Several of the bars and delis we supply want a stand that holds a whole cured ham on the bone while someone slices it by hand. Their present ones make them let go of the shank to reach the other side, and they slip once there's fat about. I want the cutting angle to change by at least 40 degrees with the ham on, stopping anywhere and not in steps, and the ham to turn right over with the shank still held. Figure on 1,500 a year.

The hams weigh 7 to 9 kg, with shanks 30 to 50 mm thick and hooves up to 50 mm across. The knife pushes with about 30 N from any side, and at no cutting angle may the stand slip or tip. Everything is tightened by one hand with 60 N at most, greasy or not. Someone will still heave 150 N on whatever locks the angle, and it has to survive that. It gets salt, fat and a wet cloth every day. What touches the meat must be safe for food, and the part around the shank must come apart for washing with one ordinary tool. It stands on a bar ledge 200 mm deep and 600 mm long; the ham may stick out past the ends. Keep it under 6.5 kg so that one person can carry it.

It should cost us no more than 80 euros to make. You know our shop: sheet metal and turning, small. I can pay for four small press tools at the very most, and there's nobody to spare for fitting parts by hand.

## Design

**What the ham and the knife do**

A 9 kg ham weighs 88 N. It is held at two places: the thick end lies in a fork, and the shank sits in a ring about 270 mm higher. The angle changes about an axle between them. With the ham at its lowest, its centre is about 210 mm from the axle on the thick side, which gives 88 N x 0.21 m = 18 Nm. The knife adds 30 N at the fork, 261 mm out, or 8 Nm. The angle lock must therefore hold 26 Nm with greasy faces, and 34 Nm when the knife pushes at the ham's far end, 0.52 m out. The fork carries about 77 N of ham and 30 N of knife, so I size it and the arm for 120 N.

**Rock the arm, don't slide it**

One way to change the angle is to slide a curved arm through a bracket. At a radius of 293 mm, 40 degrees means 205 mm of arc running through the guides. A rolled strip isn't true enough for that without hand fitting, and the clamp would scratch the plating. I rock the arm on a fixed axle instead. The axle also takes any push along the arm in shear.

The axle sits 40 mm above the board in a U bracket. A straight bar between the same two ends would pass about 110 mm above it, so the arm is a bow that dips to 11 mm over the axle. It is S355, 30 x 6 mm. At the edge of the pivot block, 120 N x 0.24 m = 29 Nm on 180 mm³ gives 160 MPa against 355. The bow is also the stop: its underside, at a radius of 296 mm, meets the board when rocked acos(256/307) = 33.5 degrees toward the fork, and about 33 the other way.

**Holding 26 Nm with greasy faces**

Teeth would hold, but only in steps. A friction lock with two faces would need a mean radius of 36 mm, and the bow leaves 11 mm above the axle. So I stack thin leaves: six of stainless keyed on the bracket's floor, and five of bronze keyed under the bow. With the pivot block in the middle, 12 faces rub.

The lever's hub turns an M8 spindle into a nut behind the far cheek. With 60 N at 60 mm the torque is 3.6 Nm. Thread and thrust washer take about 1.0 Nm per kN, so the pack is squeezed with 3.6 kN. At a friction of 0.1 and a mean radius of 8.5 mm it holds 12 x 0.1 x 3,600 x 0.0085 = 37 Nm.

The hub presses on a plunger that slides through the near cheek, so the bracket needn't flex to close the pack. Two disc springs keep some pressure on when the lever is opened: a third of a turn gives back 0.42 mm of their 0.9 mm. I estimate 9 to 12 Nm of drag against the ham's 18, which slows the ham but doesn't hold it near its lowest, so the knife must be laid down and a hand must stay on it. Even with no drag at all, 18 Nm is only 35 N at the ham's far end.

At 150 N the spindle pulls 9 kN. That is 246 MPa in the thread, and about 290 with torsion, so the spindle is 42CrMo4 and not mild steel. The nut's flange has six holes for one index screw, which places the lever and takes up wear without fitting.

**Turning the ham with its shank held**

The shank is clamped inside a bush that turns in an outer ring. A ball bearing of this bore costs more and traps fat and salt, while this joint turns slowly by hand. A plain bearing does: an 83.8 mm journal in an 84 mm bore, with food grease. The ring rocks on two pivots in a yoke and the fork swivels on its post, so both follow a ham that changes shape as it is cut.

The brake is an M6 screw through the ring, pressing on the bush. At 1.5 Nm from the fingers it gives about 1.8 kN. With friction at the tip and at the opposite side of the bore, that holds some 15 Nm. The knife at 200 mm off the axis needs 6.

**Three points on a shank of 30 to 50 mm**

Two fixed spikes stand in the 75 mm bore, 60 degrees apart, and a pointed M8 screw comes down opposite them. Between the points and the opened screw a 60 mm circle is free for the hoof. The screw has 48 mm of stroke. Its bronze nut is brazed into a collar on the bush's tail. The spikes thread into the same collar and clamp the bush's thin wall to it.

**Stainless where the meat is**

At 80 euros I can't make everything in stainless. Fork, bush, spikes and shank screw are 304; arm, yoke, ring, collar and bracket are chromed steel.

The same limit and the shop settle the processes:

- Arm, yoke and fork are laser cut and bent, with straight ends long enough for the tools. The arm is rolled before its tabs are bent.
- The bracket's cheeks are 62 mm high and only 34 mm apart, too deep for the brake, so it gets a U die.
- The leaves, 9,000 and 7,500 a year, get a blanking tool each. They need round corners and no thin webs.
- Round parts are turned from bar or tube, with the fits that must run true cut in one chucking.
- The pivot block is silver-brazed under the bow, as welds along its sides would have to be dressed flush for the leaves. A 0.05 mm foil in the seam of 40 x 10 mm holds 20 mm³. If all of it ran out round the 100 mm edge, the fillet would stay under 1 mm, and the nearest leaf passes 1 mm below the bow. The lock's 34 Nm puts 13 MPa on the seam, and the knife's 30 N from the side, 0.5 m above it, another 23. Silver braze in steel takes over 100.
- Both axle holes are jigged from the faces that key the leaves, the bracket's floor and the bow.

Feet, socket screws, washers, disc springs, backing ring and bracket nuts are bought.

**A base for a 200 mm ledge**

The board is beech, 500 x 190 x 35 mm, and weighs about 2.4 kg, low down where it helps. Its length puts the feet 238 mm from the axle, outside the ham's centre at 210. Across, the feet are 166 mm apart, as wide as the ledge sensibly allows.

**Order of assembly**

1. Weld the yoke to the arm. Braze the pivot block under the bow, the clamp nut into the collar and the paddle into the brake screw. Then plate.
2. Slide ring and collar on the bush, set the spikes in from the bore and tighten them from outside.
3. Press the lever into the spindle; add thrust washer, disc springs and plunger.
4. With the arm in a fixture, press in the axle bush, fit post and fork, and stack the greased leaves and backing ring. Slide the bracket over them from below, then fit spindle, nut and index screw. The backing ring sits on only 1 mm of the bush, so the arm stays put until the pack is shut in.
5. Stick the feet on the board and screw the bracket to it from below.
6. Hang the head in the yoke, dropping the nylon washers in behind the ears. Fit its pivots, then the brake screw and the shank screw with its grip.

**Check against the brief**

- Angle, 40 degrees with the ham on, any position: met. I estimate 48 before the hoof reaches the table; the empty arm rocks 66. The leaves' keys leave slight play, under a degree each way by estimate.
- Turning over with the shank held: met, a full turn, with the thick end lifted a few degrees. Fingers have only about 10 mm at the grip there, so the clamp is tightened with its handle on top.
- Shanks and hooves: met, for shanks of 27 mm and up and a 60 mm hoof circle.
- No slipping: met on paper for the angle with the knife at the fork, with about 42 N on the lever for 26 Nm. It isn't shown for the knife at the ham's far end, 0.52 m from the axle: 34 Nm takes 55 N, and at a friction of 0.093 instead of 0.1 all 60. One more pair of leaves on each side of the block would make 16 faces and 49 Nm, but the outermost would lie beside the 30 mm arm, so arm, bracket, axle bush and spindle must each grow 7 mm across the stand. The brake holds 15 Nm against 6. Whether the clamp's three points hold a greasy shank against the same 6 Nm has yet to be worked out and tried. The feet need a friction of 0.24 on the ledge with a 7 kg ham (30 N on 123 N). All these friction values are to be tested.
- **No tipping: missed.** A 9 kg ham and the stand, 14.5 kg, give 142 N x 83 mm = 11.8 Nm, so 30 N tips the stand when it acts more than 390 mm above the table. That holds up to about 10 degrees of tilt. At 48 degrees I estimate 20 N. With a 7 kg ham the limit drops to 340 mm, which is below the top of the shank even untilted. At 48 degrees the ham's top is some 0.59 m up, so a cure needs feet 2 x 30 x 0.59 / 123 = 0.29 m apart for that ham, and the ledge is 200 mm. So the board must be held down by two hand screws through it into threaded inserts in the ledge, which the bars must let us drill.
- 60 N by hand: met for the lock at 26 Nm, not shown at 34; met for the brake, which needs about 0.6 Nm on its 37 mm paddle, some 20 N from each finger. The shank screw reaches about 160 MPa in bending on a 50 mm shank, against 210. The collar around the clamp nut is the most stressed place there and is to be tested.
- 150 N on the lock: met on paper. The lever sees about 220 MPa at its neck, the spindle 290, the plunger's face 87.
- Safe for food, washable: met. Loosen the brake, take out the shank screw by hand and the spikes with a screwdriver; the collar slides off and the bush comes out.
- Salt, fat and a wet cloth every day: not shown. Chrome goes on thinly inside bores and threads, where the steel can rust. The plating must be specified and samples tried in salt, or those parts made of stainless.
- Ledge: met for what stands on it, the board of 190 x 500 mm. Higher up, the clamp's handle reaches some 130 mm to the side while the ham is turned over, and the head passes the board's end at steep angles. The ham itself swings out about 140 mm, 40 past the ledge's edge, so the buyer must say whether a wall stands there.
- Mass under 6.5 kg: met. I aimed at 5 kg, and the volumes add up to about 5.5.
- Press tools: met, three.
- No hand fitting: met on paper. Jigs, the indexed nut and the brazed pivot block spare it; samples must show that the block's seam needs no dressing and is strong enough.
- 80 euros: not costed. Chromed steel, plain bearings and laser-cut blanks serve it.

Still to be done before release; the model that follows doesn't have the hold-down screws:

1. Settle the ledge holes and the room behind the ledge with the buyer, and add the hold-down screws.
2. Try the lock on a greased pack with a 9 kg ham, and with the knife's 30 N at the ham's far end; add the extra leaves, with the wider arm and bracket, unless it holds there with force to spare.
3. Braze and load some sample arms, as nobody is there to dress seams.
4. Work out the clamp's hold on a greasy shank and try it with 6 Nm.
5. Specify the plating and try samples in salt.
6. Price the whole stand, hold-down screws included, against the 80 euros.

design.py (build123d, millimetres) builds the pieces and their assembly, and ends with product, the parts list, where each made piece names the folder of its shop programs. Its other words: bodies: what moves as one, the first standing still; joins: how the copies of a body hold; joints: a tree, each at 0 in the pose drawn; after: joints that move first; holds_by: the pair that keeps a setting, or hand, or load; stops: copies that meet at the end of a range; order: each copy with the way it comes from, and how far; show: about six seconds of the product at work; comes_out: pulls right out; prop: only held or worked on; carries: the load of its use; yearly: how many are made in a year; spec: the ratings, loads, sizes and flows of such a product; tolerances: datums, sizes and fits that matter, by piece.

FILE: design.py
"""Rocking ham stand: a bowed arm on a beech board, with a swivelling fork and a rotary shank clamp."""
from math import acos, cos, degrees, radians, sqrt, tan

from build123d import *


EDGE = 0.5  # chamfer of turned edges
PITCH = {3: 0.5, 5: 0.8, 6: 1, 8: 1.25}  # ISO metric coarse
PRESS = 0.05  # oversize of pressed shanks, which are knurled too
RIB_PITCH, RIB_R, RIB_DEPTH, TIP_EDGE = 5, 1.5, 0.4, 1  # both ribbed grips

# Board
BOARD_L, BOARD_W, BOARD_T, BOARD_CORNER, BOARD_EDGE = 500, 190, 35, 2.5, 1.5
FOOT_H, FOOT_INSET = 3, 12
BOLT_X, BOLT_HOLE, CBORE_D, CBORE_DEPTH, WASHER_T = 50, 6.6, 20, 13, 1.6  # M6 from below

# Bracket and tilt lock. The spindle is the arm's axle, and squeezes a greased pack of leaves against the far cheek: 12 faces rub.
BRACKET_L, BRACKET_H, BRACKET_T, BRACKET_BEND, AXLE_H = 125, 62, 3, 3, 40
AXLE_HOLE, BLOCK_R, BLOCK_T, BLOCK_DROP, AXLE_BUSH_HOLE = 10, 20, 10, 11, 14  # the arm rocks on a block under it
AXLE_BUSH_D, AXLE_BUSH_L, AXLE_BUSH_Y, LEAF_HOLE = AXLE_BUSH_HOLE + 0.04, 31, 1, AXLE_BUSH_HOLE + 0.3
LEAF_PAIRS, FIXED_T, ROCKING_T = 3, 1.5, 2  # to each side of the block; the near side ends on a fixed leaf
FIXED_L, FIXED_NOSE, FIXED_SLOPE, FIXED_ARCH, LEAF_CORNER = 64, 10, 34, 22, 1.5
LEAF_PITCH = FIXED_T + ROCKING_T
BACKING_BORE, BACKING_T = 14.1, 1.5  # a shim ring DIN 988, 14 x 20, on the far cheek keeps the last leaf under the bow
BRACKET_GAP = BLOCK_T + 2 * (LEAF_PAIRS * LEAF_PITCH + BACKING_T)
HUB_D, HUB_END_D, HUB_L, HUB_TAPER = 20, 18, 36, 18
PLUNGER_D, PLUNGER_L, PLUNGER_RECESS, PLUNGER_DEPTH = HUB_D - 0.1, 8, 15, 3  # it slides in the near cheek, so the cheeks need not flex
DISC_BORE, DISC_T, THRUST_T = 10.2, 1.1, 1.5  # disc springs EN 16983 A20, pressed flat, and a thrust washer 10 x 20 x 1.5
STEM_D, STEM_L, STEM_PLAIN, STEM_THREAD = AXLE_HOLE - 0.1, 58, 46, 10  # plain through both cheeks, then M8
NUT_D, NUT_L, NUT_RECESS, NUT_DEPTH, FLANGE_D, FLANGE_T = 16, 13, 10.5, 4, 34, 3.5
INDEX_R, INDEX_HOLE, INDEX_COUNT = 13.5, 3.4, 6  # the nut is reset by sixths of a turn, to place the lever and take up wear
LEVER_AT, LEVER_ANGLE, LEVER_L, LEVER_NECK, LEVER_END_D, LEVER_RIBS = 28, 48, 66, 12, 14, 7
LEVER_HOLE, LEVER_ROOT = 7, 4  # its knurled shank is pressed in to past the axis
LEVER_D = LEVER_HOLE + PRESS

# Bent strips are runs of (flat length, bend angle, inside radius); a positive angle turns up.
YOKE_W, YOKE_T, YOKE_H, YOKE_Y, YOKE_SLANT, YOKE_BEND, YOKE_HOLE = 24, 4, 60, 50.7, 20, 5, 8.2
YOKE_SETBACK = YOKE_BEND * tan(radians(45 / 2))
YOKE_RUN = [(YOKE_Y - YOKE_SLANT - YOKE_SETBACK, 45, YOKE_BEND), (YOKE_SLANT * sqrt(2) - 2 * YOKE_SETBACK, 45, YOKE_BEND),
            (YOKE_H - YOKE_T - YOKE_SLANT - YOKE_SETBACK + YOKE_W / 2, 0, 0)]
ARM_W, ARM_T, ARM_R, ARM_BEND, ARC_SEAT = 30, 6, 290, 14, 21  # the tabs bend more gently, as S355 asks
ARM_RUN = [(16, -23, ARM_BEND), (6, 88.5, ARM_R), (6, -62.5, ARM_BEND), (20, 0, 0)]
REST_W, REST_T, REST_BEND, REST_HOLE, NOTCH_R, NOTCH_ANGLE = 26, 3, 6, 8.3, 2.5, 22
REST_RUN = [(6.5, 90, REST_BEND), (15, -45, REST_BEND), (34, 0, 0)]

# Post
POST_D, POST_TOP_D, POST_H, POST_FOOT = 21, 14, 43, 2
SPIGOT_D, SPIGOT_H, POST_TAP, SPIGOT_TAP, CSK_D = REST_HOLE - 0.3, REST_T + 0.3, 13, 11, 13.6
CAP_D, CAP_HOLE, CAP_T = 15, 5.3, 1.2  # ISO 7093 M5

# Head: z runs along the ham toward the hoof, from the middle of the ring.
# With shank screw and spikes undone from outside, the collar slides off and the bush comes out to be washed and greased.
RING_D, RING_W, MOUTH_D, BORE_D = 99, 28, 77, 75
RIM_D, COLLAR_D, COLLAR_W = 87, 89, 24
RING_BORE, RECESS_D, COLLAR_BORE, RIM_W, END_PLAY, CONE_L = 84, RIM_D + 0.4, 78, 3, 0.3, 10
JOURNAL_D, SEAT_D, TRACK_D, TRACK_W = RING_BORE - 0.2, COLLAR_BORE - 0.2, 83.2, 8  # with room for the chrome in both bores
SPOT_D, SPOT_DEPTH = 16.4, 0.7  # flat seats behind the ears, open at the top: the nylon washers drop in and stop on the pivots' axis
SLEEVE_D, SLEEVE_BORE, WAVE_GAP = 8, 6.1, 0.9  # a spring washer DIN 137 A, 0.5 thick, draws the ear onto its nylon washer
SLEEVE_L, SPOT_R = WASHER_T + YOKE_T + WAVE_GAP, RING_D / 2 - SPOT_DEPTH
SPIKE_D, SPIKE_L, SPIKE_POINT, SPIKE_ANGLE, LAND_D = 5, 10.5, 6, 30, 0.6
STUD_D, STUD_L, STUD_PLAIN, SLOT_W, SLOT_DEPTH, HOLE_PLAY = 6, 7, 1.5, 1, 1.5, 0.3  # the spike's M6 stud
SHOULDER_D, SHOULDER_T = 9, 1.5  # it lies in the bush's bore
SHOULDER_AT = sqrt(BORE_D ** 2 - SHOULDER_D ** 2) / 2
BEAD_D, BEAD_H, BEAD_R = 12, 4, 1.5  # the head of the shank screw's nut
INSERT_HOLE, INSERT_L = 10.5, 5
INSERT_D = INSERT_HOLE - 0.1
ROLL, HANDLE_TURN, BRAKE_ANGLE, PADDLE_TURN = 13, 90, 45, 60
CLAMP_Z = 29  # far enough from the yoke that the ham can be lifted 10 degrees as it is turned over
COLLAR_Z = RING_W / 2 + END_PLAY
BUSH_END = COLLAR_Z + COLLAR_W
# Radial holes: (angle from the top, diameter)
PIVOT_ANGLES, SPIKE_ANGLES = (90, -90), (180 - SPIKE_ANGLE, 180 + SPIKE_ANGLE)
RING_TAPS = [(angle, 6) for angle in (*PIVOT_ANGLES, BRAKE_ANGLE)]
COLLAR_TAPS, COLLAR_HOLES = [(angle, STUD_D) for angle in SPIKE_ANGLES], [(0, INSERT_HOLE)]
BUSH_HOLES = [(0, 9), *[(angle, STUD_D + HOLE_PLAY) for angle in SPIKE_ANGLES]]

# Shank screw, one bent rod, and brake screw. This shank of 39 can sink 6 more onto the spikes, and the screw follows it for 8;
# screwed home, it grips a shank of 27, and its handle still passes over the paddle and the yoke.
SCREW_TIP, SCREW_RESERVE, SCREW_OPEN, SCREW_POINT = -6, 8, 40, 5
SCREW_THREAD = COLLAR_D / 2 + BEAD_H + SCREW_RESERVE - SCREW_TIP
ROD_D, ELBOW_UP, ELBOW_ANGLE, ELBOW_R, ELBOW_OUT = 8, SCREW_THREAD + 11, 62, 12, 12
GRIP_L, GRIP_END_D, GRIP_RIBS, GRIP_HOLE, GRIP_ROOT = 25, 11, 4, 5, 8  # turned apart and pressed into the rod
GRIP_PIN = GRIP_HOLE + PRESS
BRAKE_L, BRAKE_HEAD_D, BRAKE_CONE, BRAKE_H = 13, 10, 6, 21
BRAKE_THREAD, LEAD, SLIT_W, SLIT_DEPTH = 11, 0.7, 3.1, 5
PADDLE_L, PADDLE_H, PADDLE_T, PADDLE_TIP = 37, 15, 3, 5

# The ham that the stand holds, as ovals of (z, keel, top, half width, sideways)
HAM = [(-610, 25, 72, 12, 0), (-592, -10, 102, 32, 0), (-560, -52, 122, 47, 0), (-520, -88, 120, 55, 0), (-480, -108, 113, 57, 0),
       (-438, -123.8, 108, 56, 0), (-390, -134, 103, 55, 0), (-335, -139, 93, 57, 0), (-270, -122, 77, 55, 0), (-200, -85, 54, 46, 0),
       (-140, -65, 37, 34, 0), (-80, -52, 29, 28, 1), (-20, -36, 19, 24, 2), (25, -31.3, 8, 19.5, 2.8), (80, -27, 8, 16, 3),
       (120, -38, 6, 18, 3), (155, -47, -3, 19, 3), (185, -43, -10, 15, 3), (210, -53, -20, 16, 3), (225, -55, -44, 7, 3)]
HAM_SLANT, HAM_OUT = 12, 280

STANDING, HANGING = (Align.CENTER, Align.CENTER, Align.MIN), (Align.CENTER, Align.CENTER, Align.MAX)
UPSIDE_DOWN, TO_NEAR = Rot(180, 0, 0), Rot(90, 0, 0)


def centre_line(run, t):
    """The middle of a bent strip, from the origin along +x."""
    start, heading = Vector(0, t / 2), 0
    with BuildLine(mode=Mode.PRIVATE) as line:
        for flat, angle, radius in run:
            last = PolarLine(start, flat, heading)
            if angle:
                last = JernArc(last @ 1, last % 1, radius + t / 2, angle)
            start, heading = last @ 1, heading + angle
    return line.wire()


def strip(run, t, width):
    """A bent strip that starts on z = 0, with its width along y."""
    with BuildPart(mode=Mode.PRIVATE) as part:
        with BuildSketch(Plane.XZ):
            trace(centre_line(run, t), t)
        extrude(amount=width / 2, both=True)
    return part.part


def tip_plane(run, t):
    """At the middle of a strip's far end: x points out of it, z across its thickness."""
    line = centre_line(run, t)
    end, out = line @ 1, line % 1
    return Plane((end.X, 0, end.Y), (out.X, 0, out.Y), (-out.Y, 0, out.X))


def end_waste(width, notched=False):
    """What is cut from a square end at the origin to leave it round, or round with teeth."""
    with BuildSketch(mode=Mode.PRIVATE) as waste:
        Rectangle(width, width + 2)
        with Locations((-width / 2, 0)):
            Circle(width / 2, mode=Mode.SUBTRACT)
            if notched:
                with PolarLocations(width / 2, 2, -NOTCH_ANGLE, 2 * NOTCH_ANGLE, endpoint=True):
                    Circle(NOTCH_R)
    return waste.sketch


def radial(angle, z, r=0):
    """A place on a round piece whose z points outward, at an angle from +y toward -x."""
    return Rot(0, 0, angle) * Pos(0, r, z) * Rot(-90, 0, 0)


def ribs(count, start, end, d, end_d):
    """(r, z) of the grooves' centres on a grip that tapers from start to end."""
    stations = [end - RIB_PITCH * (i + 1) for i in range(count)]
    return [((d + (end_d - d) * (z - start) / (end - start)) / 2 + RIB_R - RIB_DEPTH, z) for z in stations]


def tapped_hole(d, depth):
    """A blind thread down from the origin, drilled two pitches deeper."""
    with BuildPart(mode=Mode.PRIVATE) as hole:
        Cylinder(d / 2, depth, align=HANGING)
        Cylinder((d - PITCH[d]) / 2, depth + 2 * PITCH[d], align=HANGING)
    return hole.part


ARC_CENTRE = centre_line(ARM_RUN, ARM_T).edges().sort_by(SortBy.LENGTH)[-1].arc_center
AXLE_R = ARM_R + ARM_T + BLOCK_DROP
LEVER_GROOVES = ribs(LEVER_RIBS, LEVER_NECK, LEVER_L - TIP_EDGE, LEVER_D, LEVER_END_D)
GRIP_GROOVES = ribs(GRIP_RIBS, 0, GRIP_L - TIP_EDGE, ROD_D, GRIP_END_D)
ROD_LINE = Rot(90, 0, 0) * Rot(0, 0, 90) * centre_line([(ELBOW_UP, -ELBOW_ANGLE, ELBOW_R), (ELBOW_OUT, 0, 0)], 0)
ROD_END = Pos(ROD_LINE @ 1) * Rot(0, ELBOW_ANGLE, 0)


def make_board():
    with BuildPart() as board:
        with BuildSketch():
            RectangleRounded(BOARD_L, BOARD_W, BOARD_CORNER)
        extrude(amount=BOARD_T)
        fillet(board.edges().filter_by(Plane.XY), BOARD_EDGE)
        with Locations(UPSIDE_DOWN), Locations((-BOLT_X, 0), (BOLT_X, 0)):
            CounterBoreHole(BOLT_HOLE / 2, CBORE_D / 2, CBORE_DEPTH)
    return board.part


def make_bracket():
    half, rise = BRACKET_L / 2, BRACKET_T + BRACKET_BEND
    with BuildPart() as bracket:
        with BuildSketch(Plane.YZ):
            for grow, mode in ((BRACKET_T, Mode.ADD), (0, Mode.SUBTRACT)):
                with Locations((0, BRACKET_T - grow)):
                    RectangleRounded(BRACKET_GAP + 2 * grow, 2 * BRACKET_H, BRACKET_BEND + grow, align=(Align.CENTER, Align.MIN), mode=mode)
        extrude(amount=half, both=True)
        with BuildSketch(Plane.XZ):
            with BuildLine():
                Polyline((half, rise), (half, 0), (-half, 0), (-half, rise))
                ThreePointArc((-half, rise), (0, BRACKET_H), (half, rise))
            make_face()
        extrude(amount=BRACKET_GAP, both=True, mode=Mode.INTERSECT)
        with Locations((-BOLT_X, 0), (BOLT_X, 0)):
            Hole(BOLT_HOLE / 2)
        with Locations(Pos(0, 0, AXLE_H) * TO_NEAR):
            Hole(AXLE_HOLE / 2)
            Cylinder(HUB_D / 2, BRACKET_GAP, align=STANDING, mode=Mode.SUBTRACT)
        with Locations(radial(0, AXLE_H + INDEX_R)):  # M3 in the far cheek
            Cylinder(1.5, BRACKET_GAP, align=STANDING, mode=Mode.SUBTRACT)
    return bracket.part


def make_lock_nut():
    with BuildPart() as lock_nut:
        Cylinder(FLANGE_D / 2, FLANGE_T, align=STANDING)
        Cylinder(NUT_D / 2, NUT_L, align=STANDING)
        chamfer(lock_nut.edges().sort_by(Axis.Z)[-1], EDGE)
        with Locations(UPSIDE_DOWN):
            CounterBoreHole(4, NUT_RECESS / 2, NUT_DEPTH)
        with PolarLocations(INDEX_R, INDEX_COUNT, 90):
            Hole(INDEX_HOLE / 2)
    return lock_nut.part


def make_arm():
    with BuildPart() as arm:
        add(strip(ARM_RUN, ARM_T, ARM_W))
        Cylinder(ARM_W / 2, ARM_T, align=STANDING)
        with Locations(UPSIDE_DOWN):
            CounterSinkHole(BOLT_HOLE / 2, CSK_D / 2, ARM_T, 90)
    return arm.part


def under_bow(hole):
    """A half round about the axle, hollowed on top to the bow."""
    with BuildSketch(mode=Mode.PRIVATE) as outline:
        Circle(BLOCK_R)
        Rectangle(2 * BLOCK_R, BLOCK_R, align=(Align.CENTER, Align.MIN))
        with Locations((0, AXLE_R)):
            Circle(ARM_R + ARM_T, mode=Mode.SUBTRACT)
        Circle(hole / 2, mode=Mode.SUBTRACT)
    return outline.sketch


def make_pivot_block():
    with BuildPart() as block:
        extrude(under_bow(AXLE_BUSH_HOLE), BLOCK_T)
    return block.part


def make_rocking_leaf():  # the bow keys it
    with BuildPart() as leaf:
        extrude(under_bow(LEAF_HOLE), ROCKING_T)
        fillet(leaf.edges().filter_by(Axis.Z).group_by(Axis.Y)[-1], LEAF_CORNER)
    return leaf.part


def make_fixed_leaf():  # its two feet key it on the bracket's floor, and the bow rocks over its nose
    foot, peak = BRACKET_T - AXLE_H, FIXED_NOSE / cos(radians(FIXED_SLOPE))
    eave = peak - FIXED_L / 2 * tan(radians(FIXED_SLOPE))
    with BuildPart() as leaf:
        with BuildSketch() as outline:
            Polygon((-FIXED_L / 2, foot), (FIXED_L / 2, foot), (FIXED_L / 2, eave), (0, peak), (-FIXED_L / 2, eave), align=None)
            with Locations((0, foot)):
                Circle(FIXED_ARCH, mode=Mode.SUBTRACT)
            fillet(outline.vertices().sort_by(Axis.Y)[:-1], LEAF_CORNER)
            fillet(outline.vertices().sort_by(Axis.Y)[-1], FIXED_NOSE)
            Circle(LEAF_HOLE / 2, mode=Mode.SUBTRACT)
        extrude(amount=FIXED_T)
    return leaf.part


def make_axle_bush():  # pressed through the block; it carries the leaves
    with BuildPart() as bush:
        Cylinder(AXLE_BUSH_D / 2, AXLE_BUSH_L)
        chamfer(bush.edges().filter_by(GeomType.CIRCLE), EDGE)
        Hole(AXLE_HOLE / 2)
    return bush.part


def make_plunger():
    with BuildPart() as plunger:
        Cylinder(PLUNGER_D / 2, PLUNGER_L, align=STANDING)
        chamfer(plunger.edges().filter_by(GeomType.CIRCLE), EDGE)
        with Locations(UPSIDE_DOWN):
            CounterBoreHole(AXLE_HOLE / 2, PLUNGER_RECESS / 2, PLUNGER_DEPTH)
    return plunger.part


def make_spindle():
    with BuildPart() as spindle:
        with BuildSketch(Plane.XZ):
            Polygon((0, -STEM_L), (3, -STEM_L), (4, 1 - STEM_L), (4, -STEM_PLAIN), (STEM_D / 2 - EDGE, -STEM_PLAIN), (STEM_D / 2, EDGE - STEM_PLAIN),
                    (STEM_D / 2, 0), (HUB_D / 2 - EDGE, 0), (HUB_D / 2, EDGE), (HUB_D / 2, HUB_L - HUB_TAPER), (HUB_END_D / 2, HUB_L - EDGE),
                    (HUB_END_D / 2 - EDGE, HUB_L), (0, HUB_L), align=None)
        revolve()
        with Locations(radial(0, LEVER_AT, -LEVER_ROOT)):
            Cylinder(LEVER_HOLE / 2, HUB_D, align=STANDING, mode=Mode.SUBTRACT)
    return spindle.part


def make_lever():
    with BuildPart() as lever:
        with BuildSketch(Plane.XZ):
            Polygon((0, -LEVER_ROOT), (LEVER_D / 2 - EDGE, -LEVER_ROOT), (LEVER_D / 2, EDGE - LEVER_ROOT), (LEVER_D / 2, LEVER_NECK),
                    (LEVER_END_D / 2, LEVER_L - TIP_EDGE), (LEVER_END_D / 2 - TIP_EDGE, LEVER_L), (0, LEVER_L), align=None)
            with Locations(*LEVER_GROOVES):
                Circle(RIB_R, mode=Mode.SUBTRACT)
        revolve()
    return lever.part


def make_post():
    with BuildPart() as post:
        with BuildSketch(Plane.XZ):
            Polygon((0, 0), (POST_D / 2 - EDGE, 0), (POST_D / 2, EDGE), (POST_D / 2, POST_FOOT), (POST_TOP_D / 2, POST_H), (SPIGOT_D / 2, POST_H),
                    (SPIGOT_D / 2, POST_H + SPIGOT_H), (0, POST_H + SPIGOT_H), align=None)
        revolve()
        add(UPSIDE_DOWN * tapped_hole(6, POST_TAP), mode=Mode.SUBTRACT)
        add(Pos(0, 0, POST_H + SPIGOT_H) * tapped_hole(5, SPIGOT_TAP), mode=Mode.SUBTRACT)
    return post.part


def make_rest():
    with BuildPart() as rest:
        add(strip(REST_RUN, REST_T, REST_W))
        with BuildSketch(tip_plane(REST_RUN, REST_T)):
            add(end_waste(REST_W, notched=True))
        extrude(amount=REST_T, both=True, mode=Mode.SUBTRACT)
        mirror(about=Plane.YZ)
        Hole(REST_HOLE / 2)
    return rest.part


def make_yoke():
    with BuildPart() as yoke:
        add(strip(YOKE_RUN, YOKE_T, YOKE_W))
        with BuildSketch(tip_plane(YOKE_RUN, YOKE_T)):
            add(end_waste(YOKE_W))
            with Locations((-YOKE_W / 2, 0)):
                Circle(YOKE_HOLE / 2)
        extrude(amount=YOKE_T, both=True, mode=Mode.SUBTRACT)
        mirror(about=Plane.YZ)
    return yoke.part


def make_outer_ring():
    with BuildPart() as ring:
        Cylinder(RING_D / 2, RING_W)
        chamfer(ring.edges().filter_by(GeomType.CIRCLE), EDGE)
        with Locations(Pos(0, 0, -RING_W / 2) * UPSIDE_DOWN):
            CounterBoreHole(RING_BORE / 2, RECESS_D / 2, RIM_W)
        chamfer(ring.edges().filter_by(GeomType.CIRCLE).group_by(SortBy.RADIUS)[0], EDGE)
        for angle, d in RING_TAPS:
            with Locations(radial(angle, 0)):
                Cylinder(d / 2, RING_D, align=STANDING, mode=Mode.SUBTRACT)
        for side in (1, -1):
            with BuildSketch(Plane.YZ.offset(side * SPOT_R)), Locations((SPOT_D / 2, 0)):
                SlotCenterToCenter(SPOT_D, SPOT_D)
            extrude(amount=side * (SPOT_DEPTH + 1), mode=Mode.SUBTRACT)
    return ring.part

def make_bush():
    front = -RING_W / 2
    with BuildPart() as bush:
        with BuildSketch(Plane.XZ):
            Polygon((MOUTH_D / 2 + EDGE, front), (RIM_D / 2 - EDGE, front), (RIM_D / 2, front + EDGE), (RIM_D / 2, front + RIM_W),
                    (JOURNAL_D / 2, front + RIM_W), (JOURNAL_D / 2, COLLAR_Z), (SEAT_D / 2, COLLAR_Z), (SEAT_D / 2, BUSH_END - EDGE),
                    (SEAT_D / 2 - EDGE, BUSH_END), (BORE_D / 2 + EDGE, BUSH_END), (BORE_D / 2, BUSH_END - EDGE), (BORE_D / 2, front + CONE_L),
                    (MOUTH_D / 2, front + EDGE), align=None)
            with Locations((TRACK_D / 2, 0)):  # the brake screw's track
                Rectangle(RIM_W, TRACK_W, align=(Align.MIN, Align.CENTER), mode=Mode.SUBTRACT)
        revolve()
        for angle, d in BUSH_HOLES:
            with Locations(radial(angle, CLAMP_Z)):
                Cylinder(d / 2, RIM_D, align=STANDING, mode=Mode.SUBTRACT)
    return bush.part


def make_collar():
    with BuildPart() as collar:
        Cylinder(COLLAR_D / 2, COLLAR_W, align=STANDING)
        Hole(COLLAR_BORE / 2)
        chamfer(collar.edges().filter_by(GeomType.CIRCLE), EDGE)
        for angle, d in COLLAR_TAPS + COLLAR_HOLES:
            with Locations(radial(angle, CLAMP_Z - COLLAR_Z)):
                Cylinder(d / 2, COLLAR_D, align=STANDING, mode=Mode.SUBTRACT)
    return collar.part


def make_clamp_nut():  # brazed into the collar from outside
    with BuildPart() as clamp_nut:
        Cylinder(BEAD_D / 2, BEAD_H, align=STANDING)
        fillet(clamp_nut.edges().sort_by(Axis.Z)[-1], BEAD_R)
        Cylinder(INSERT_D / 2, INSERT_L, align=HANGING)
        Hole(ROD_D / 2)
    return clamp_nut.part

def make_pivot_sleeve():  # the pivot screw tightens on it, so that the yoke's ear is not clamped
    with BuildPart() as sleeve:
        Cylinder(SLEEVE_D / 2, SLEEVE_L, align=STANDING)
        Hole(SLEEVE_BORE / 2)
    return sleeve.part


def make_spike():  # set in from the bore and turned by its slot from outside, until its shoulder clamps the bush's wall to the collar
    with BuildPart() as spike:
        with BuildSketch(Plane.XZ):
            Polygon((0, -STUD_L), (STUD_D / 2 - EDGE, -STUD_L), (STUD_D / 2, EDGE - STUD_L), (STUD_D / 2, 0), (SHOULDER_D / 2, 0),
                    (SHOULDER_D / 2, SHOULDER_T - EDGE), (SHOULDER_D / 2 - EDGE, SHOULDER_T), (SPIKE_D / 2, SHOULDER_T),
                    (SPIKE_D / 2, SPIKE_L - SPIKE_POINT), (LAND_D / 2, SPIKE_L), (0, SPIKE_L), align=None)
        revolve()
        with Locations((0, 0, -STUD_L)):
            Box(2 * SPIKE_D, SLOT_W, 2 * SLOT_DEPTH, mode=Mode.SUBTRACT)
    return spike.part


def make_shank_screw():
    with BuildPart() as screw:
        with BuildSketch():
            Circle(ROD_D / 2)
        sweep(path=ROD_LINE)
        chamfer(screw.edges().sort_by(Axis.Z)[0], (ROD_D - LAND_D) / 2, SCREW_POINT, reference=screw.faces().sort_by(Axis.Z)[0])
        with Locations(ROD_END):
            Hole(GRIP_HOLE / 2, GRIP_ROOT + 1)
    return screw.part


def make_grip():
    with BuildPart() as grip:
        with BuildSketch(Plane.XZ):
            Polygon((0, -GRIP_ROOT), (GRIP_PIN / 2 - EDGE, -GRIP_ROOT), (GRIP_PIN / 2, EDGE - GRIP_ROOT), (GRIP_PIN / 2, 0), (ROD_D / 2, 0),
                    (GRIP_END_D / 2, GRIP_L - TIP_EDGE), (GRIP_END_D / 2 - TIP_EDGE, GRIP_L), (0, GRIP_L), align=None)
            with Locations(*GRIP_GROOVES):
                Circle(RIB_R, mode=Mode.SUBTRACT)
        revolve()
    return grip.part


def make_brake_screw():
    with BuildPart() as screw:
        with BuildSketch(Plane.XZ):
            Polygon((0, 0), (3 - LEAD, 0), (3, LEAD), (3, BRAKE_L), (BRAKE_HEAD_D / 2, BRAKE_L + BRAKE_CONE), (BRAKE_HEAD_D / 2, BRAKE_H - EDGE),
                    (BRAKE_HEAD_D / 2 - EDGE, BRAKE_H), (0, BRAKE_H), align=None)
        revolve()
        with Locations((0, 0, BRAKE_H)):
            Box(2 * BRAKE_HEAD_D, SLIT_W, 2 * SLIT_DEPTH, mode=Mode.SUBTRACT)
    return screw.part


def make_paddle():
    """An oval of four arcs."""
    flank = ((PADDLE_L / 2 - PADDLE_TIP) ** 2 + (PADDLE_H / 2) ** 2 - PADDLE_TIP ** 2) / (PADDLE_H - 2 * PADDLE_TIP)
    with BuildPart() as paddle:
        with BuildSketch() as oval:
            for side, mode in ((1, Mode.ADD), (-1, Mode.INTERSECT)):
                with Locations((0, side * (flank - PADDLE_H / 2))):
                    Circle(flank, mode=mode)
            fillet(oval.vertices(), PADDLE_TIP)
        extrude(amount=PADDLE_T)
    return paddle.part


def make_ham():
    with BuildPart() as ham:
        for z, keel, top, half, aside in HAM:
            with BuildSketch(Plane.XY.offset(z)), Locations((aside, (keel + top) / 2)):
                Ellipse((top - keel) / 2, half, rotation=90)
        loft()
        add(HEAD.inverse() * SCREW * Pos(0, 0, -SCREW_RESERVE) * make_shank_screw(), mode=Mode.SUBTRACT)  # pricked as deep as the screw goes
        for place in SPIKES:  # and scored by the spikes on its way in
            point = HEAD.inverse() * place * Pos(0, 0, SPIKE_L - SPIKE_D / 2)
            with Locations(Pos(point.position) * Rot(HAM_SLANT, 0, 0) * Pos(0, 0, -SPIKE_D / 2)):
                Cylinder(SPIKE_D / 2, COLLAR_W, align=STANDING, mode=Mode.SUBTRACT)
    return ham.part


def socket_screw(d, length, key, head, dome=0):
    """head: (r, z) from the shank up to the top; dome: the radius of a button head's last edge."""
    top = head[-1][1]
    with BuildPart() as screw:
        with BuildSketch(Plane.XZ):
            with BuildLine():
                Polyline(head[-1], (0, top), (0, -length), (d / 2, -length), *head[:-1])
                if dome:
                    RadiusArc(head[-2], head[-1], -dome)
                else:
                    Line(head[-2], head[-1])
            make_face()
        revolve()
        with BuildSketch(Plane.XY.offset(top)):
            RegularPolygon(key / 2, 6, major_radius=False)
        extrude(amount=-0.55 * key, mode=Mode.SUBTRACT)
    return screw.part


def washer(hole, d, t):
    with BuildPart() as part:
        Cylinder(d / 2, t, align=STANDING)
        Hole(hole / 2)
    return part.part


def make_bracket_nut():  # ISO 7040 M6
    with BuildPart() as nut:
        with BuildSketch():
            RegularPolygon(5, 6, major_radius=False)
        extrude(amount=5.2)
        Cylinder(4.7, 7, align=STANDING)
        Hole(3)
    return nut.part


def make_foot():
    with BuildPart() as foot:
        Cone(8.4, 10, FOOT_H, align=HANGING)
    return foot.part


# Places
TOP, CHEEK_Y = FOOT_H + BOARD_T, BRACKET_GAP / 2 + BRACKET_T
AXLE = Pos(0, 0, TOP + AXLE_H)
BLOCK = AXLE * Rot(0, -degrees(acos((ARM_R + ARM_T - AXLE_H) / AXLE_R)), 0)  # rocked until the bow lies on the board
ARM = BLOCK * Pos(0, 0, AXLE_R) * Rot(0, ARC_SEAT, 0) * Pos(-ARC_CENTRE.X, 0, -ARC_CENTRE.Y)
FIXED_AT = [side * (BLOCK_T / 2 + FIXED_T / 2 + i * LEAF_PITCH) for side in (-1, 1) for i in range(LEAF_PAIRS)]  # far side first
ROCKING_AT = [side * (BLOCK_T / 2 + FIXED_T + ROCKING_T / 2 + i * LEAF_PITCH) for side in (-1, 1) for i in range(LEAF_PAIRS)][:-1]
PLUNGER = AXLE * TO_NEAR * Pos(0, 0, FIXED_AT[-1] + FIXED_T / 2)
SPINDLE = PLUNGER * Pos(0, 0, PLUNGER_L + 2 * DISC_T + THRUST_T) * Rot(0, 0, LEVER_ANGLE - 90)
LEVER = SPINDLE * radial(0, LEVER_AT)
LOCK_NUT = AXLE * radial(0, 0, CHEEK_Y)
POST = ARM * Pos(0, 0, ARM_T)
REST = POST * Pos(0, 0, POST_H) * Rot(0, 0, 90)
CAP = POST * Pos(0, 0, POST_H + SPIGOT_H)
YOKE = ARM * tip_plane(ARM_RUN, ARM_T).location * Pos(-YOKE_W / 2, 0, ARM_T / 2) * Rot(0, 0, 90)
HEAD = YOKE * Pos(0, 0, YOKE_H) * TO_NEAR
PIVOTS = [HEAD * radial(angle, 0, SPOT_R) for angle in PIVOT_ANGLES]
BUSH = HEAD * Rot(0, 0, ROLL)
SPIKES = [BUSH * radial(angle, CLAMP_Z, SHOULDER_AT) * UPSIDE_DOWN for angle in SPIKE_ANGLES]
SCREW = BUSH * radial(0, CLAMP_Z, SCREW_TIP) * Rot(0, 0, HANDLE_TURN)
GRIP = SCREW * ROD_END
BRAKE = HEAD * radial(BRAKE_ANGLE, 0, TRACK_D / 2) * Rot(0, 0, PADDLE_TURN)
PADDLE = BRAKE * Pos(0, PADDLE_T / 2, BRAKE_H - SLIT_DEPTH + PADDLE_H / 2) * TO_NEAR

if __name__ == "__main__":
    foot, spike, sleeve = make_foot(), make_spike(), make_pivot_sleeve()
    fixed_leaf, rocking_leaf, disc_spring = make_fixed_leaf(), make_rocking_leaf(), washer(DISC_BORE, HUB_D, DISC_T)
    bolt, bolt_washer, bolt_nut = socket_screw(6, 35, 5, [(3, 0), (5, 0), (5, 6)]), washer(6.4, 18, WASHER_T), make_bracket_nut()
    pivot_screw = socket_screw(6, 14, 4, [(3, 0), (5.25, 0), (5.25, 0.5), (2.5, 3.3)], 6)
    pivot_washer, wave_washer, cap_washer = washer(8.4, 16, WASHER_T), washer(8.4, 16, 0.5), washer(6.4, 14, WASHER_T)
    counterbores = [Pos(x, 0, FOOT_H + CBORE_DEPTH) * UPSIDE_DOWN for x in (-BOLT_X, BOLT_X)]
    corners = GridLocations(BOARD_L - 2 * FOOT_INSET, BOARD_W - 2 * FOOT_INSET, 2, 2)
    assembly = Compound(children=[
        Pos(0, 0, FOOT_H) * make_board(),  # Board-1
        *[Pos(0, 0, FOOT_H) * place * foot for place in corners],  # Foot
        Pos(0, 0, TOP) * make_bracket(),  # Bracket-1
        *[place * bolt_washer for place in counterbores],  # Bolt washer
        *[place * Pos(0, 0, WASHER_T) * bolt for place in counterbores],  # Bracket bolt
        *[Pos(x, 0, TOP + BRACKET_T) * bolt_nut for x in (-BOLT_X, BOLT_X)],  # Bracket nut
        LOCK_NUT * make_lock_nut(),  # Lock nut-1
        LOCK_NUT * Pos(0, -INDEX_R, FLANGE_T) * socket_screw(3, 6, 2.5, [(1.5, 0), (2.75, 0), (2.75, 3)]),  # Index screw-1
        PLUNGER * make_plunger(),  # Plunger-1
        *[PLUNGER * Pos(0, 0, PLUNGER_L + i * DISC_T) * disc_spring for i in range(2)],  # Disc spring
        SPINDLE * Pos(0, 0, -THRUST_T) * washer(AXLE_HOLE, HUB_D, THRUST_T),  # Thrust washer-1
        SPINDLE * make_spindle(),  # Spindle-1
        LEVER * make_lever(),  # Lever-1
        ARM * make_arm(),  # Arm-1
        BLOCK * TO_NEAR * Pos(0, 0, -BLOCK_T / 2) * make_pivot_block(),  # Pivot block-1
        BLOCK * Pos(0, AXLE_BUSH_Y, 0) * TO_NEAR * make_axle_bush(),  # Axle bush-1
        *[AXLE * TO_NEAR * Pos(0, 0, z - FIXED_T / 2) * fixed_leaf for z in FIXED_AT],  # Fixed leaf
        *[BLOCK * TO_NEAR * Pos(0, 0, z - ROCKING_T / 2) * rocking_leaf for z in ROCKING_AT],  # Rocking leaf
        AXLE * radial(0, 0, BRACKET_GAP / 2 - BACKING_T) * washer(BACKING_BORE, HUB_D, BACKING_T),  # Backing ring-1
        POST * make_post(),  # Post-1
        ARM * Pos(0, 0, 0.08) * UPSIDE_DOWN * socket_screw(6, 16, 4, [(3, -3.72), (6.72, 0)]),  # Post screw-1
        REST * make_rest(),  # Rest-1
        CAP * washer(CAP_HOLE, CAP_D, CAP_T),  # Rest washer-1
        CAP * Pos(0, 0, CAP_T) * socket_screw(5, 10, 3, [(2.5, 0), (4.75, 0), (4.75, 0.4), (1.9, 2.75)], 5),  # Rest screw-1
        YOKE * make_yoke(),  # Yoke-1
        HEAD * make_outer_ring(),  # Outer ring-1
        *[place * pivot_washer for place in PIVOTS],  # Pivot washer
        *[place * Pos(0, 0, YOKE_Y + YOKE_T - SPOT_R) * wave_washer for place in PIVOTS],  # Wave washer
        *[place * sleeve for place in PIVOTS],  # Pivot sleeve
        *[place * Pos(0, 0, SLEEVE_L) * cap_washer for place in PIVOTS],  # Cap washer
        *[place * Pos(0, 0, SLEEVE_L + WASHER_T) * pivot_screw for place in PIVOTS],  # Pivot screw
        BUSH * make_bush(),  # Bush-1
        BUSH * Pos(0, 0, COLLAR_Z) * make_collar(),  # Collar-1
        BUSH * radial(0, CLAMP_Z, COLLAR_D / 2) * make_clamp_nut(),  # Clamp nut-1
        *[place * spike for place in SPIKES],  # Spike
        SCREW * make_shank_screw(),  # Shank screw-1
        GRIP * make_grip(),  # Grip-1
        BRAKE * make_brake_screw(),  # Brake screw-1
        PADDLE * make_paddle(),  # Paddle-1
        HEAD * make_ham(),  # Ham-1
    ])


def at(place):
    return list(place.position)


def way(place, sign=1):
    return list(place.z_axis.direction * sign)


def put(copies, direction, travel):
    return {"put": copies.split(", "), "from": direction, "travel": travel}


def thread(male, d, start, end):
    return {"male": male, "d": d, "pitch": PITCH[d], "from": list(start), "to": list(end)}


def wall_threads(taps, z, bore, outside):
    return [thread(False, d, at(radial(angle, z, outside / 2)), at(radial(angle, z, bore / 2))) for angle, d in taps]


def made(name, material, finish, *threads):
    return {name: {"folder": name.lower().replace(" ", "_"), "material": material, "finish": finish, "threads": list(threads)}}


BEECH, S235, S355, ALLOY = "beech", "mild steel S235", "structural steel S355", "alloy steel 42CrMo4"
LEADED, BRONZE, INOX, SATIN = "free-cutting steel 11SMnPb30", "phosphor bronze", "stainless steel 304", "stainless steel"
STAINLESS = {"material": INOX, "finish": SATIN}
UP, DOWN, NEAR, FAR = [0, 0, 1], [0, 0, -1], [0, -1, 0], [0, 1, 0]
HAM_WAY = way(HEAD * Rot(HAM_SLANT, 0, 0), -1)
LOCK_RANGE, TILT_RANGE, NOD_BACK, NOD_RANGE, CLAMP_OPEN = 163.5, 66.4, -148.5, 26.9, 360 * SCREW_OPEN / PITCH[8]
# Only the whole ranges need the ham out: with it in, the arm tilts 48, until the hoof meets the table, and the head nods up from the fork
EMPTY = {"clamp": CLAMP_OPEN, "ham": HAM_OUT}
PACK = [(z, f"{name}-{n + 1}") for name, places in (("Fixed leaf", FIXED_AT), ("Rocking leaf", ROCKING_AT)) for n, z in enumerate(places)]

product = {
    "name": "Rocking ham stand",
    "yearly": 1500,
    "pieces": {
        **made("Board", BEECH, "#5a4038 paint"),  # a tinted, food-safe lacquer
        **made("Bracket", S235, "chrome", thread(False, 3, (0, CHEEK_Y, AXLE_H + INDEX_R), (0, BRACKET_GAP / 2, AXLE_H + INDEX_R))),  # satin
        **made("Lock nut", LEADED, "chrome", thread(False, 8, (0, 0, NUT_DEPTH), (0, 0, NUT_L))),
        **made("Spindle", ALLOY, "chrome", thread(True, 8, (0, 0, -STEM_L), (0, 0, STEM_THREAD - STEM_L))),
        **made("Lever", LEADED, "chrome"),
        **made("Arm", S355, "chrome"),
        **made("Pivot block", S235, "chrome"),
        **made("Axle bush", BRONZE, "bronze"),
        **made("Fixed leaf", INOX, SATIN),
        **made("Rocking leaf", BRONZE, "bronze"),
        **made("Plunger", INOX, SATIN),
        **made("Post", S355, "chrome", thread(False, 6, (0, 0, 0), (0, 0, POST_TAP)),
               thread(False, 5, (0, 0, POST_H + SPIGOT_H), (0, 0, POST_H + SPIGOT_H - SPIGOT_TAP))),
        **made("Rest", INOX, "polished stainless steel"),  # it lies in the meat, like the spikes
        **made("Yoke", S235, "chrome"),
        **made("Outer ring", S355, "chrome", *wall_threads(RING_TAPS, 0, RING_BORE, RING_D)),
        **made("Pivot sleeve", INOX, SATIN),
        **made("Bush", INOX, SATIN),
        **made("Collar", S355, "chrome", *wall_threads(COLLAR_TAPS, CLAMP_Z - COLLAR_Z, COLLAR_BORE, COLLAR_D)),
        **made("Clamp nut", BRONZE, "chrome", thread(False, 8, (0, 0, -INSERT_L), (0, 0, BEAD_H))),
        **made("Spike", INOX, SATIN, thread(True, STUD_D, (0, 0, -STUD_L), (0, 0, -STUD_PLAIN))),
        **made("Shank screw", INOX, SATIN, thread(True, 8, (0, 0, SCREW_POINT), (0, 0, SCREW_THREAD))),
        **made("Grip", INOX, SATIN),
        **made("Brake screw", S355, "chrome", thread(True, 6, (0, 0, 0), (0, 0, BRAKE_THREAD))),
        **made("Paddle", S355, "chrome"),
        "Foot": {"bought": "FOOT 20x3"},
        "Bracket bolt": {"bought": "ISO4762 M6x35", **STAINLESS},
        "Bolt washer": {"bought": "large washer ISO 7093 M6", **STAINLESS},
        "Bracket nut": {"bought": "ISO7040 M6", **STAINLESS},
        "Index screw": {"bought": "ISO4762 M3x6", **STAINLESS},
        "Thrust washer": {"bought": "PTFE-faced steel thrust washer 10 x 20 x 1.5", "material": "steel", "finish": "tin"},
        "Backing ring": {"bought": "shim ring DIN 988 14 x 20 x 1.5", **STAINLESS},
        "Disc spring": {"bought": "disc spring EN 16983 A20, 20 x 10.2 x 1.1, free height 1.55", "material": "stainless spring steel 301", "finish": SATIN},
        "Post screw": {"bought": "ISO10642 M6x16", **STAINLESS},
        "Rest washer": {"bought": "large washer ISO 7093 M5", **STAINLESS},
        "Rest screw": {"bought": "ISO7380 M5x10", **STAINLESS},
        "Pivot washer": {"bought": "NYLON M8"},
        "Wave washer": {"bought": "DIN137 M8", "material": "stainless spring steel 301", "finish": SATIN},
        "Cap washer": {"bought": "washer BS 4320 form C M6", **STAINLESS},
        "Pivot screw": {"bought": "ISO7380 M6x14", **STAINLESS},
        "Ham": {"bought": "cured ham on the bone", "prop": True, "material": "cured ham", "finish": "#a8632f paint", "grams": 9000},  # the colour is its rind
    },
    "bodies": {
        "base": ["Board-1", "Bracket-1"],
        "lock": ["Spindle-1", "Lever-1"],
        "arm": ["Arm-1", "Pivot block-1", "Axle bush-1", *[f"Rocking leaf-{n + 1}" for n in range(len(ROCKING_AT))],
                "Yoke-1", "Post-1", "Post screw-1", "Rest washer-1", "Rest screw-1"],
        "fork": ["Rest-1"],
        "ring": ["Outer ring-1", *[f"{part}-{n}" for part in ("Pivot washer", "Wave washer", "Pivot sleeve", "Cap washer", "Pivot screw") for n in (1, 2)]],
        "brake": ["Brake screw-1", "Paddle-1"],
        "bush": ["Bush-1", "Collar-1", "Clamp nut-1", "Spike-1", "Spike-2"],
        "clamp": ["Shank screw-1", "Grip-1"],
        "ham": ["Ham-1"],
    },
    "joins": [
        *[[f"Foot-{n}", "Board-1", "glue"] for n in range(1, 5)],  # self-adhesive
        ["Pivot block-1", "Arm-1", "solder"],  # silver braze from a 0.05 foil laid in the seam, after the yoke is welded and before plating
        ["Yoke-1", "Arm-1", "weld"],  # TIG all round, before plating
        ["Paddle-1", "Brake screw-1", "solder"], ["Clamp nut-1", "Collar-1", "solder"],  # silver braze by torch, before plating
        ["Lever-1", "Spindle-1", "press"], ["Grip-1", "Shank screw-1", "press"],  # knurled
        ["Axle bush-1", "Pivot block-1", "press"],
        # Screwed home with threadlocker
        ["Post screw-1", "Post-1", "glue"], ["Rest screw-1", "Post-1", "glue"],
        ["Pivot screw-1", "Outer ring-1", "glue"], ["Pivot screw-2", "Outer ring-1", "glue"],
    ],

    "joints": [
        {"name": "lock", "type": "screw", "on": "base", "moves": "lock", "at": at(SPINDLE), "axis": NEAR, "pitch": PITCH[8], "range": [0, LOCK_RANGE]},
        {"name": "tilt", "type": "hinge", "on": "base", "moves": "arm", "at": at(AXLE), "axis": FAR, "range": [0, TILT_RANGE],
         "after": {"lock": 120, **EMPTY}, "holds_by": ["Rocking leaf-1", "Fixed leaf-1"]},
        {"name": "swivel", "type": "hinge", "on": "arm", "moves": "fork", "at": at(REST), "axis": way(REST), "after": {"nod": 10}},  # ham lifted
        {"name": "nod", "type": "hinge", "on": "arm", "moves": "ring", "at": at(HEAD), "axis": FAR, "range": [NOD_BACK, NOD_RANGE],
         "after": EMPTY, "holds_by": ["Wave washer-1", "Yoke-1"]},
        {"name": "brake", "type": "screw", "on": "ring", "moves": "brake", "at": at(BRAKE), "axis": way(BRAKE), "pitch": PITCH[6],
         "range": [0, 3600], "comes_out": True},
        {"name": "turn over", "type": "hinge", "on": "ring", "moves": "bush", "at": at(HEAD), "axis": way(HEAD),
         "after": {"brake": 180, "nod": 3}, "holds_by": ["Brake screw-1", "Bush-1"]},
        {"name": "clamp", "type": "screw", "on": "bush", "moves": "clamp", "at": at(SCREW), "axis": way(SCREW), "pitch": PITCH[8],
         "range": [-360 * SCREW_RESERVE / PITCH[8], CLAMP_OPEN + 3600], "comes_out": True},
        {"name": "ham", "type": "slide", "on": "bush", "moves": "ham", "at": at(HEAD), "axis": HAM_WAY, "range": [0, HAM_OUT],
         "after": {"clamp": CLAMP_OPEN}, "comes_out": True},  # once unclamped it is in the carver's hands, and its weight is off the stand
    ],

    "stops": [
        {"joint": "tilt", "at": 0, "between": ["Arm-1", "Board-1"]}, {"joint": "tilt", "at": TILT_RANGE, "between": ["Arm-1", "Board-1"]},
        {"joint": "lock", "at": LOCK_RANGE, "between": ["Lever-1", "Board-1"]},
        {"joint": "nod", "at": NOD_BACK, "between": ["Paddle-1", "Yoke-1"]}, {"joint": "nod", "at": NOD_RANGE, "between": ["Collar-1", "Yoke-1"]},
    ],
    "order": [
        {"group": "lock", "steps": [
            {"put": ["Spindle-1"]}, put("Lever-1", way(LEVER), 25), put("Thrust washer-1", FAR, 65),
            put("Disc spring-2", FAR, 65), put("Disc spring-1", FAR, 65), put("Plunger-1", FAR, 65)]},
        {"group": "arm", "steps": [  # bracket, spindle and nut shut the pack in before the arm leaves its fixture
            {"put": ["Arm-1"]}, put("Yoke-1", way(YOKE), 30), put("Pivot block-1", way(BLOCK, -1), 30),
            put("Axle bush-1", NEAR, 30), put("Post-1", way(POST), 30), put("Post screw-1", way(POST, -1), 30),
            put("Rest-1", way(POST), 30), put("Rest washer-1", way(POST), 70), put("Rest screw-1", way(POST), 80),
            *[put(leaf, NEAR if z > 0 else FAR, 20) for z, leaf in sorted(PACK, key=lambda pair: abs(pair[0]))], put("Backing ring-1", FAR, 20),
            put("Bracket-1", DOWN, 80), put("@lock", NEAR, 65), put("Lock nut-1", FAR, 25), put("Index screw-1", FAR, 20)]},
        {"group": "collar", "steps": [{"put": ["Collar-1"]}, put("Clamp nut-1", way(SCREW), 15)]},
        {"group": "head", "steps": [
            {"put": ["Bush-1"]}, put("Outer ring-1", way(HEAD), 60), put("@collar", way(HEAD), 40),
            *[{"put": [f"Spike-{n + 1}"], "path": [way(place, 12), way(HEAD, 30)]} for n, place in enumerate(SPIKES)]]},
        {"group": "brake", "steps": [{"put": ["Brake screw-1"]}, put("Paddle-1", way(BRAKE), 20)]},
        {"group": "handle", "steps": [{"put": ["Shank screw-1"]}, put("Grip-1", way(GRIP), 20)]},
        {"put": ["Board-1"]}, put("Foot-1, Foot-2, Foot-3, Foot-4", DOWN, 20),
        put("@arm", UP, 30), put("Bolt washer-1, Bolt washer-2", DOWN, 30),
        put("Bracket nut-1", [-1, 0, 0], 20), put("Bracket nut-2", [1, 0, 0], 20), put("Bracket bolt-1, Bracket bolt-2", DOWN, 60),
        put("@head", way(YOKE), 80), put("Pivot washer-1, Pivot washer-2", way(YOKE), 25), put("Wave washer-1", NEAR, 10), put("Wave washer-2", FAR, 10),
        put("Pivot sleeve-1", NEAR, 15), put("Pivot sleeve-2", FAR, 15), put("Cap washer-1", NEAR, 10), put("Cap washer-2", FAR, 10),
        put("Pivot screw-1", NEAR, 25), put("Pivot screw-2", FAR, 25), put("@brake", way(BRAKE), 25), put("Ham-1", HAM_WAY, HAM_OUT), put("@handle", way(SCREW), 60),
    ],
    "show": [
        {"move": {"lock": 120}, "seconds": 0.4}, {"move": {"tilt": 40}, "seconds": 1.1}, {"move": {"tilt": 15}, "seconds": 0.6},
        {"move": {"lock": 0}, "seconds": 0.4}, {"move": {"brake": 180, "nod": 3}, "seconds": 0.5},
        {"move": {"turn over": 180}, "seconds": 1.2}, {"move": {"turn over": 360}, "seconds": 1.1},
        {"move": {"nod": 0, "brake": 0}, "seconds": 0.4}, {"move": {"clamp": 720}, "seconds": 0.7},
    ],
    "carries": [{"on": ["Rest-1"], "newtons": 30}],  # the knife, on top of the ham's own 9 kg
    "tolerances": {  # both axle holes are placed from the faces that key the leaves: the bracket's floor inside, and the bow
        "Axle bush": {"features": [{"at": [AXLE_BUSH_D / 2, 0, 0], "size": "h7"}]},
        "Bracket": {"datums": [[0, 0, BRACKET_T], [0, BRACKET_GAP / 2, AXLE_H / 2], [BRACKET_L / 2, 0, BRACKET_T / 2]],
                    "features": [{"at": [0, side * (CHEEK_Y - BRACKET_T / 2), AXLE_H], "size": "H7", "position": 0.1} for side in (1, -1)]},
        "Pivot block": {"datums": [[0, -BLOCK_DROP, 0], [0, BLOCK_DROP, BLOCK_T / 2], [BLOCK_R, BLOCK_DROP / 2, BLOCK_T / 2]],
                        "features": [{"at": [0, 0, BLOCK_T / 2], "size": "H7", "position": 0.1}]},
    },
    "spec": {"grams": 5000, "loads": [{"joint": "lock", "newtons": 150}, {"joint": "clamp", "newtons": 60}, {"joint": "brake", "newton_metres": 2}, {"on": "Rest-1", "newtons": 120, "way": DOWN}]},
}
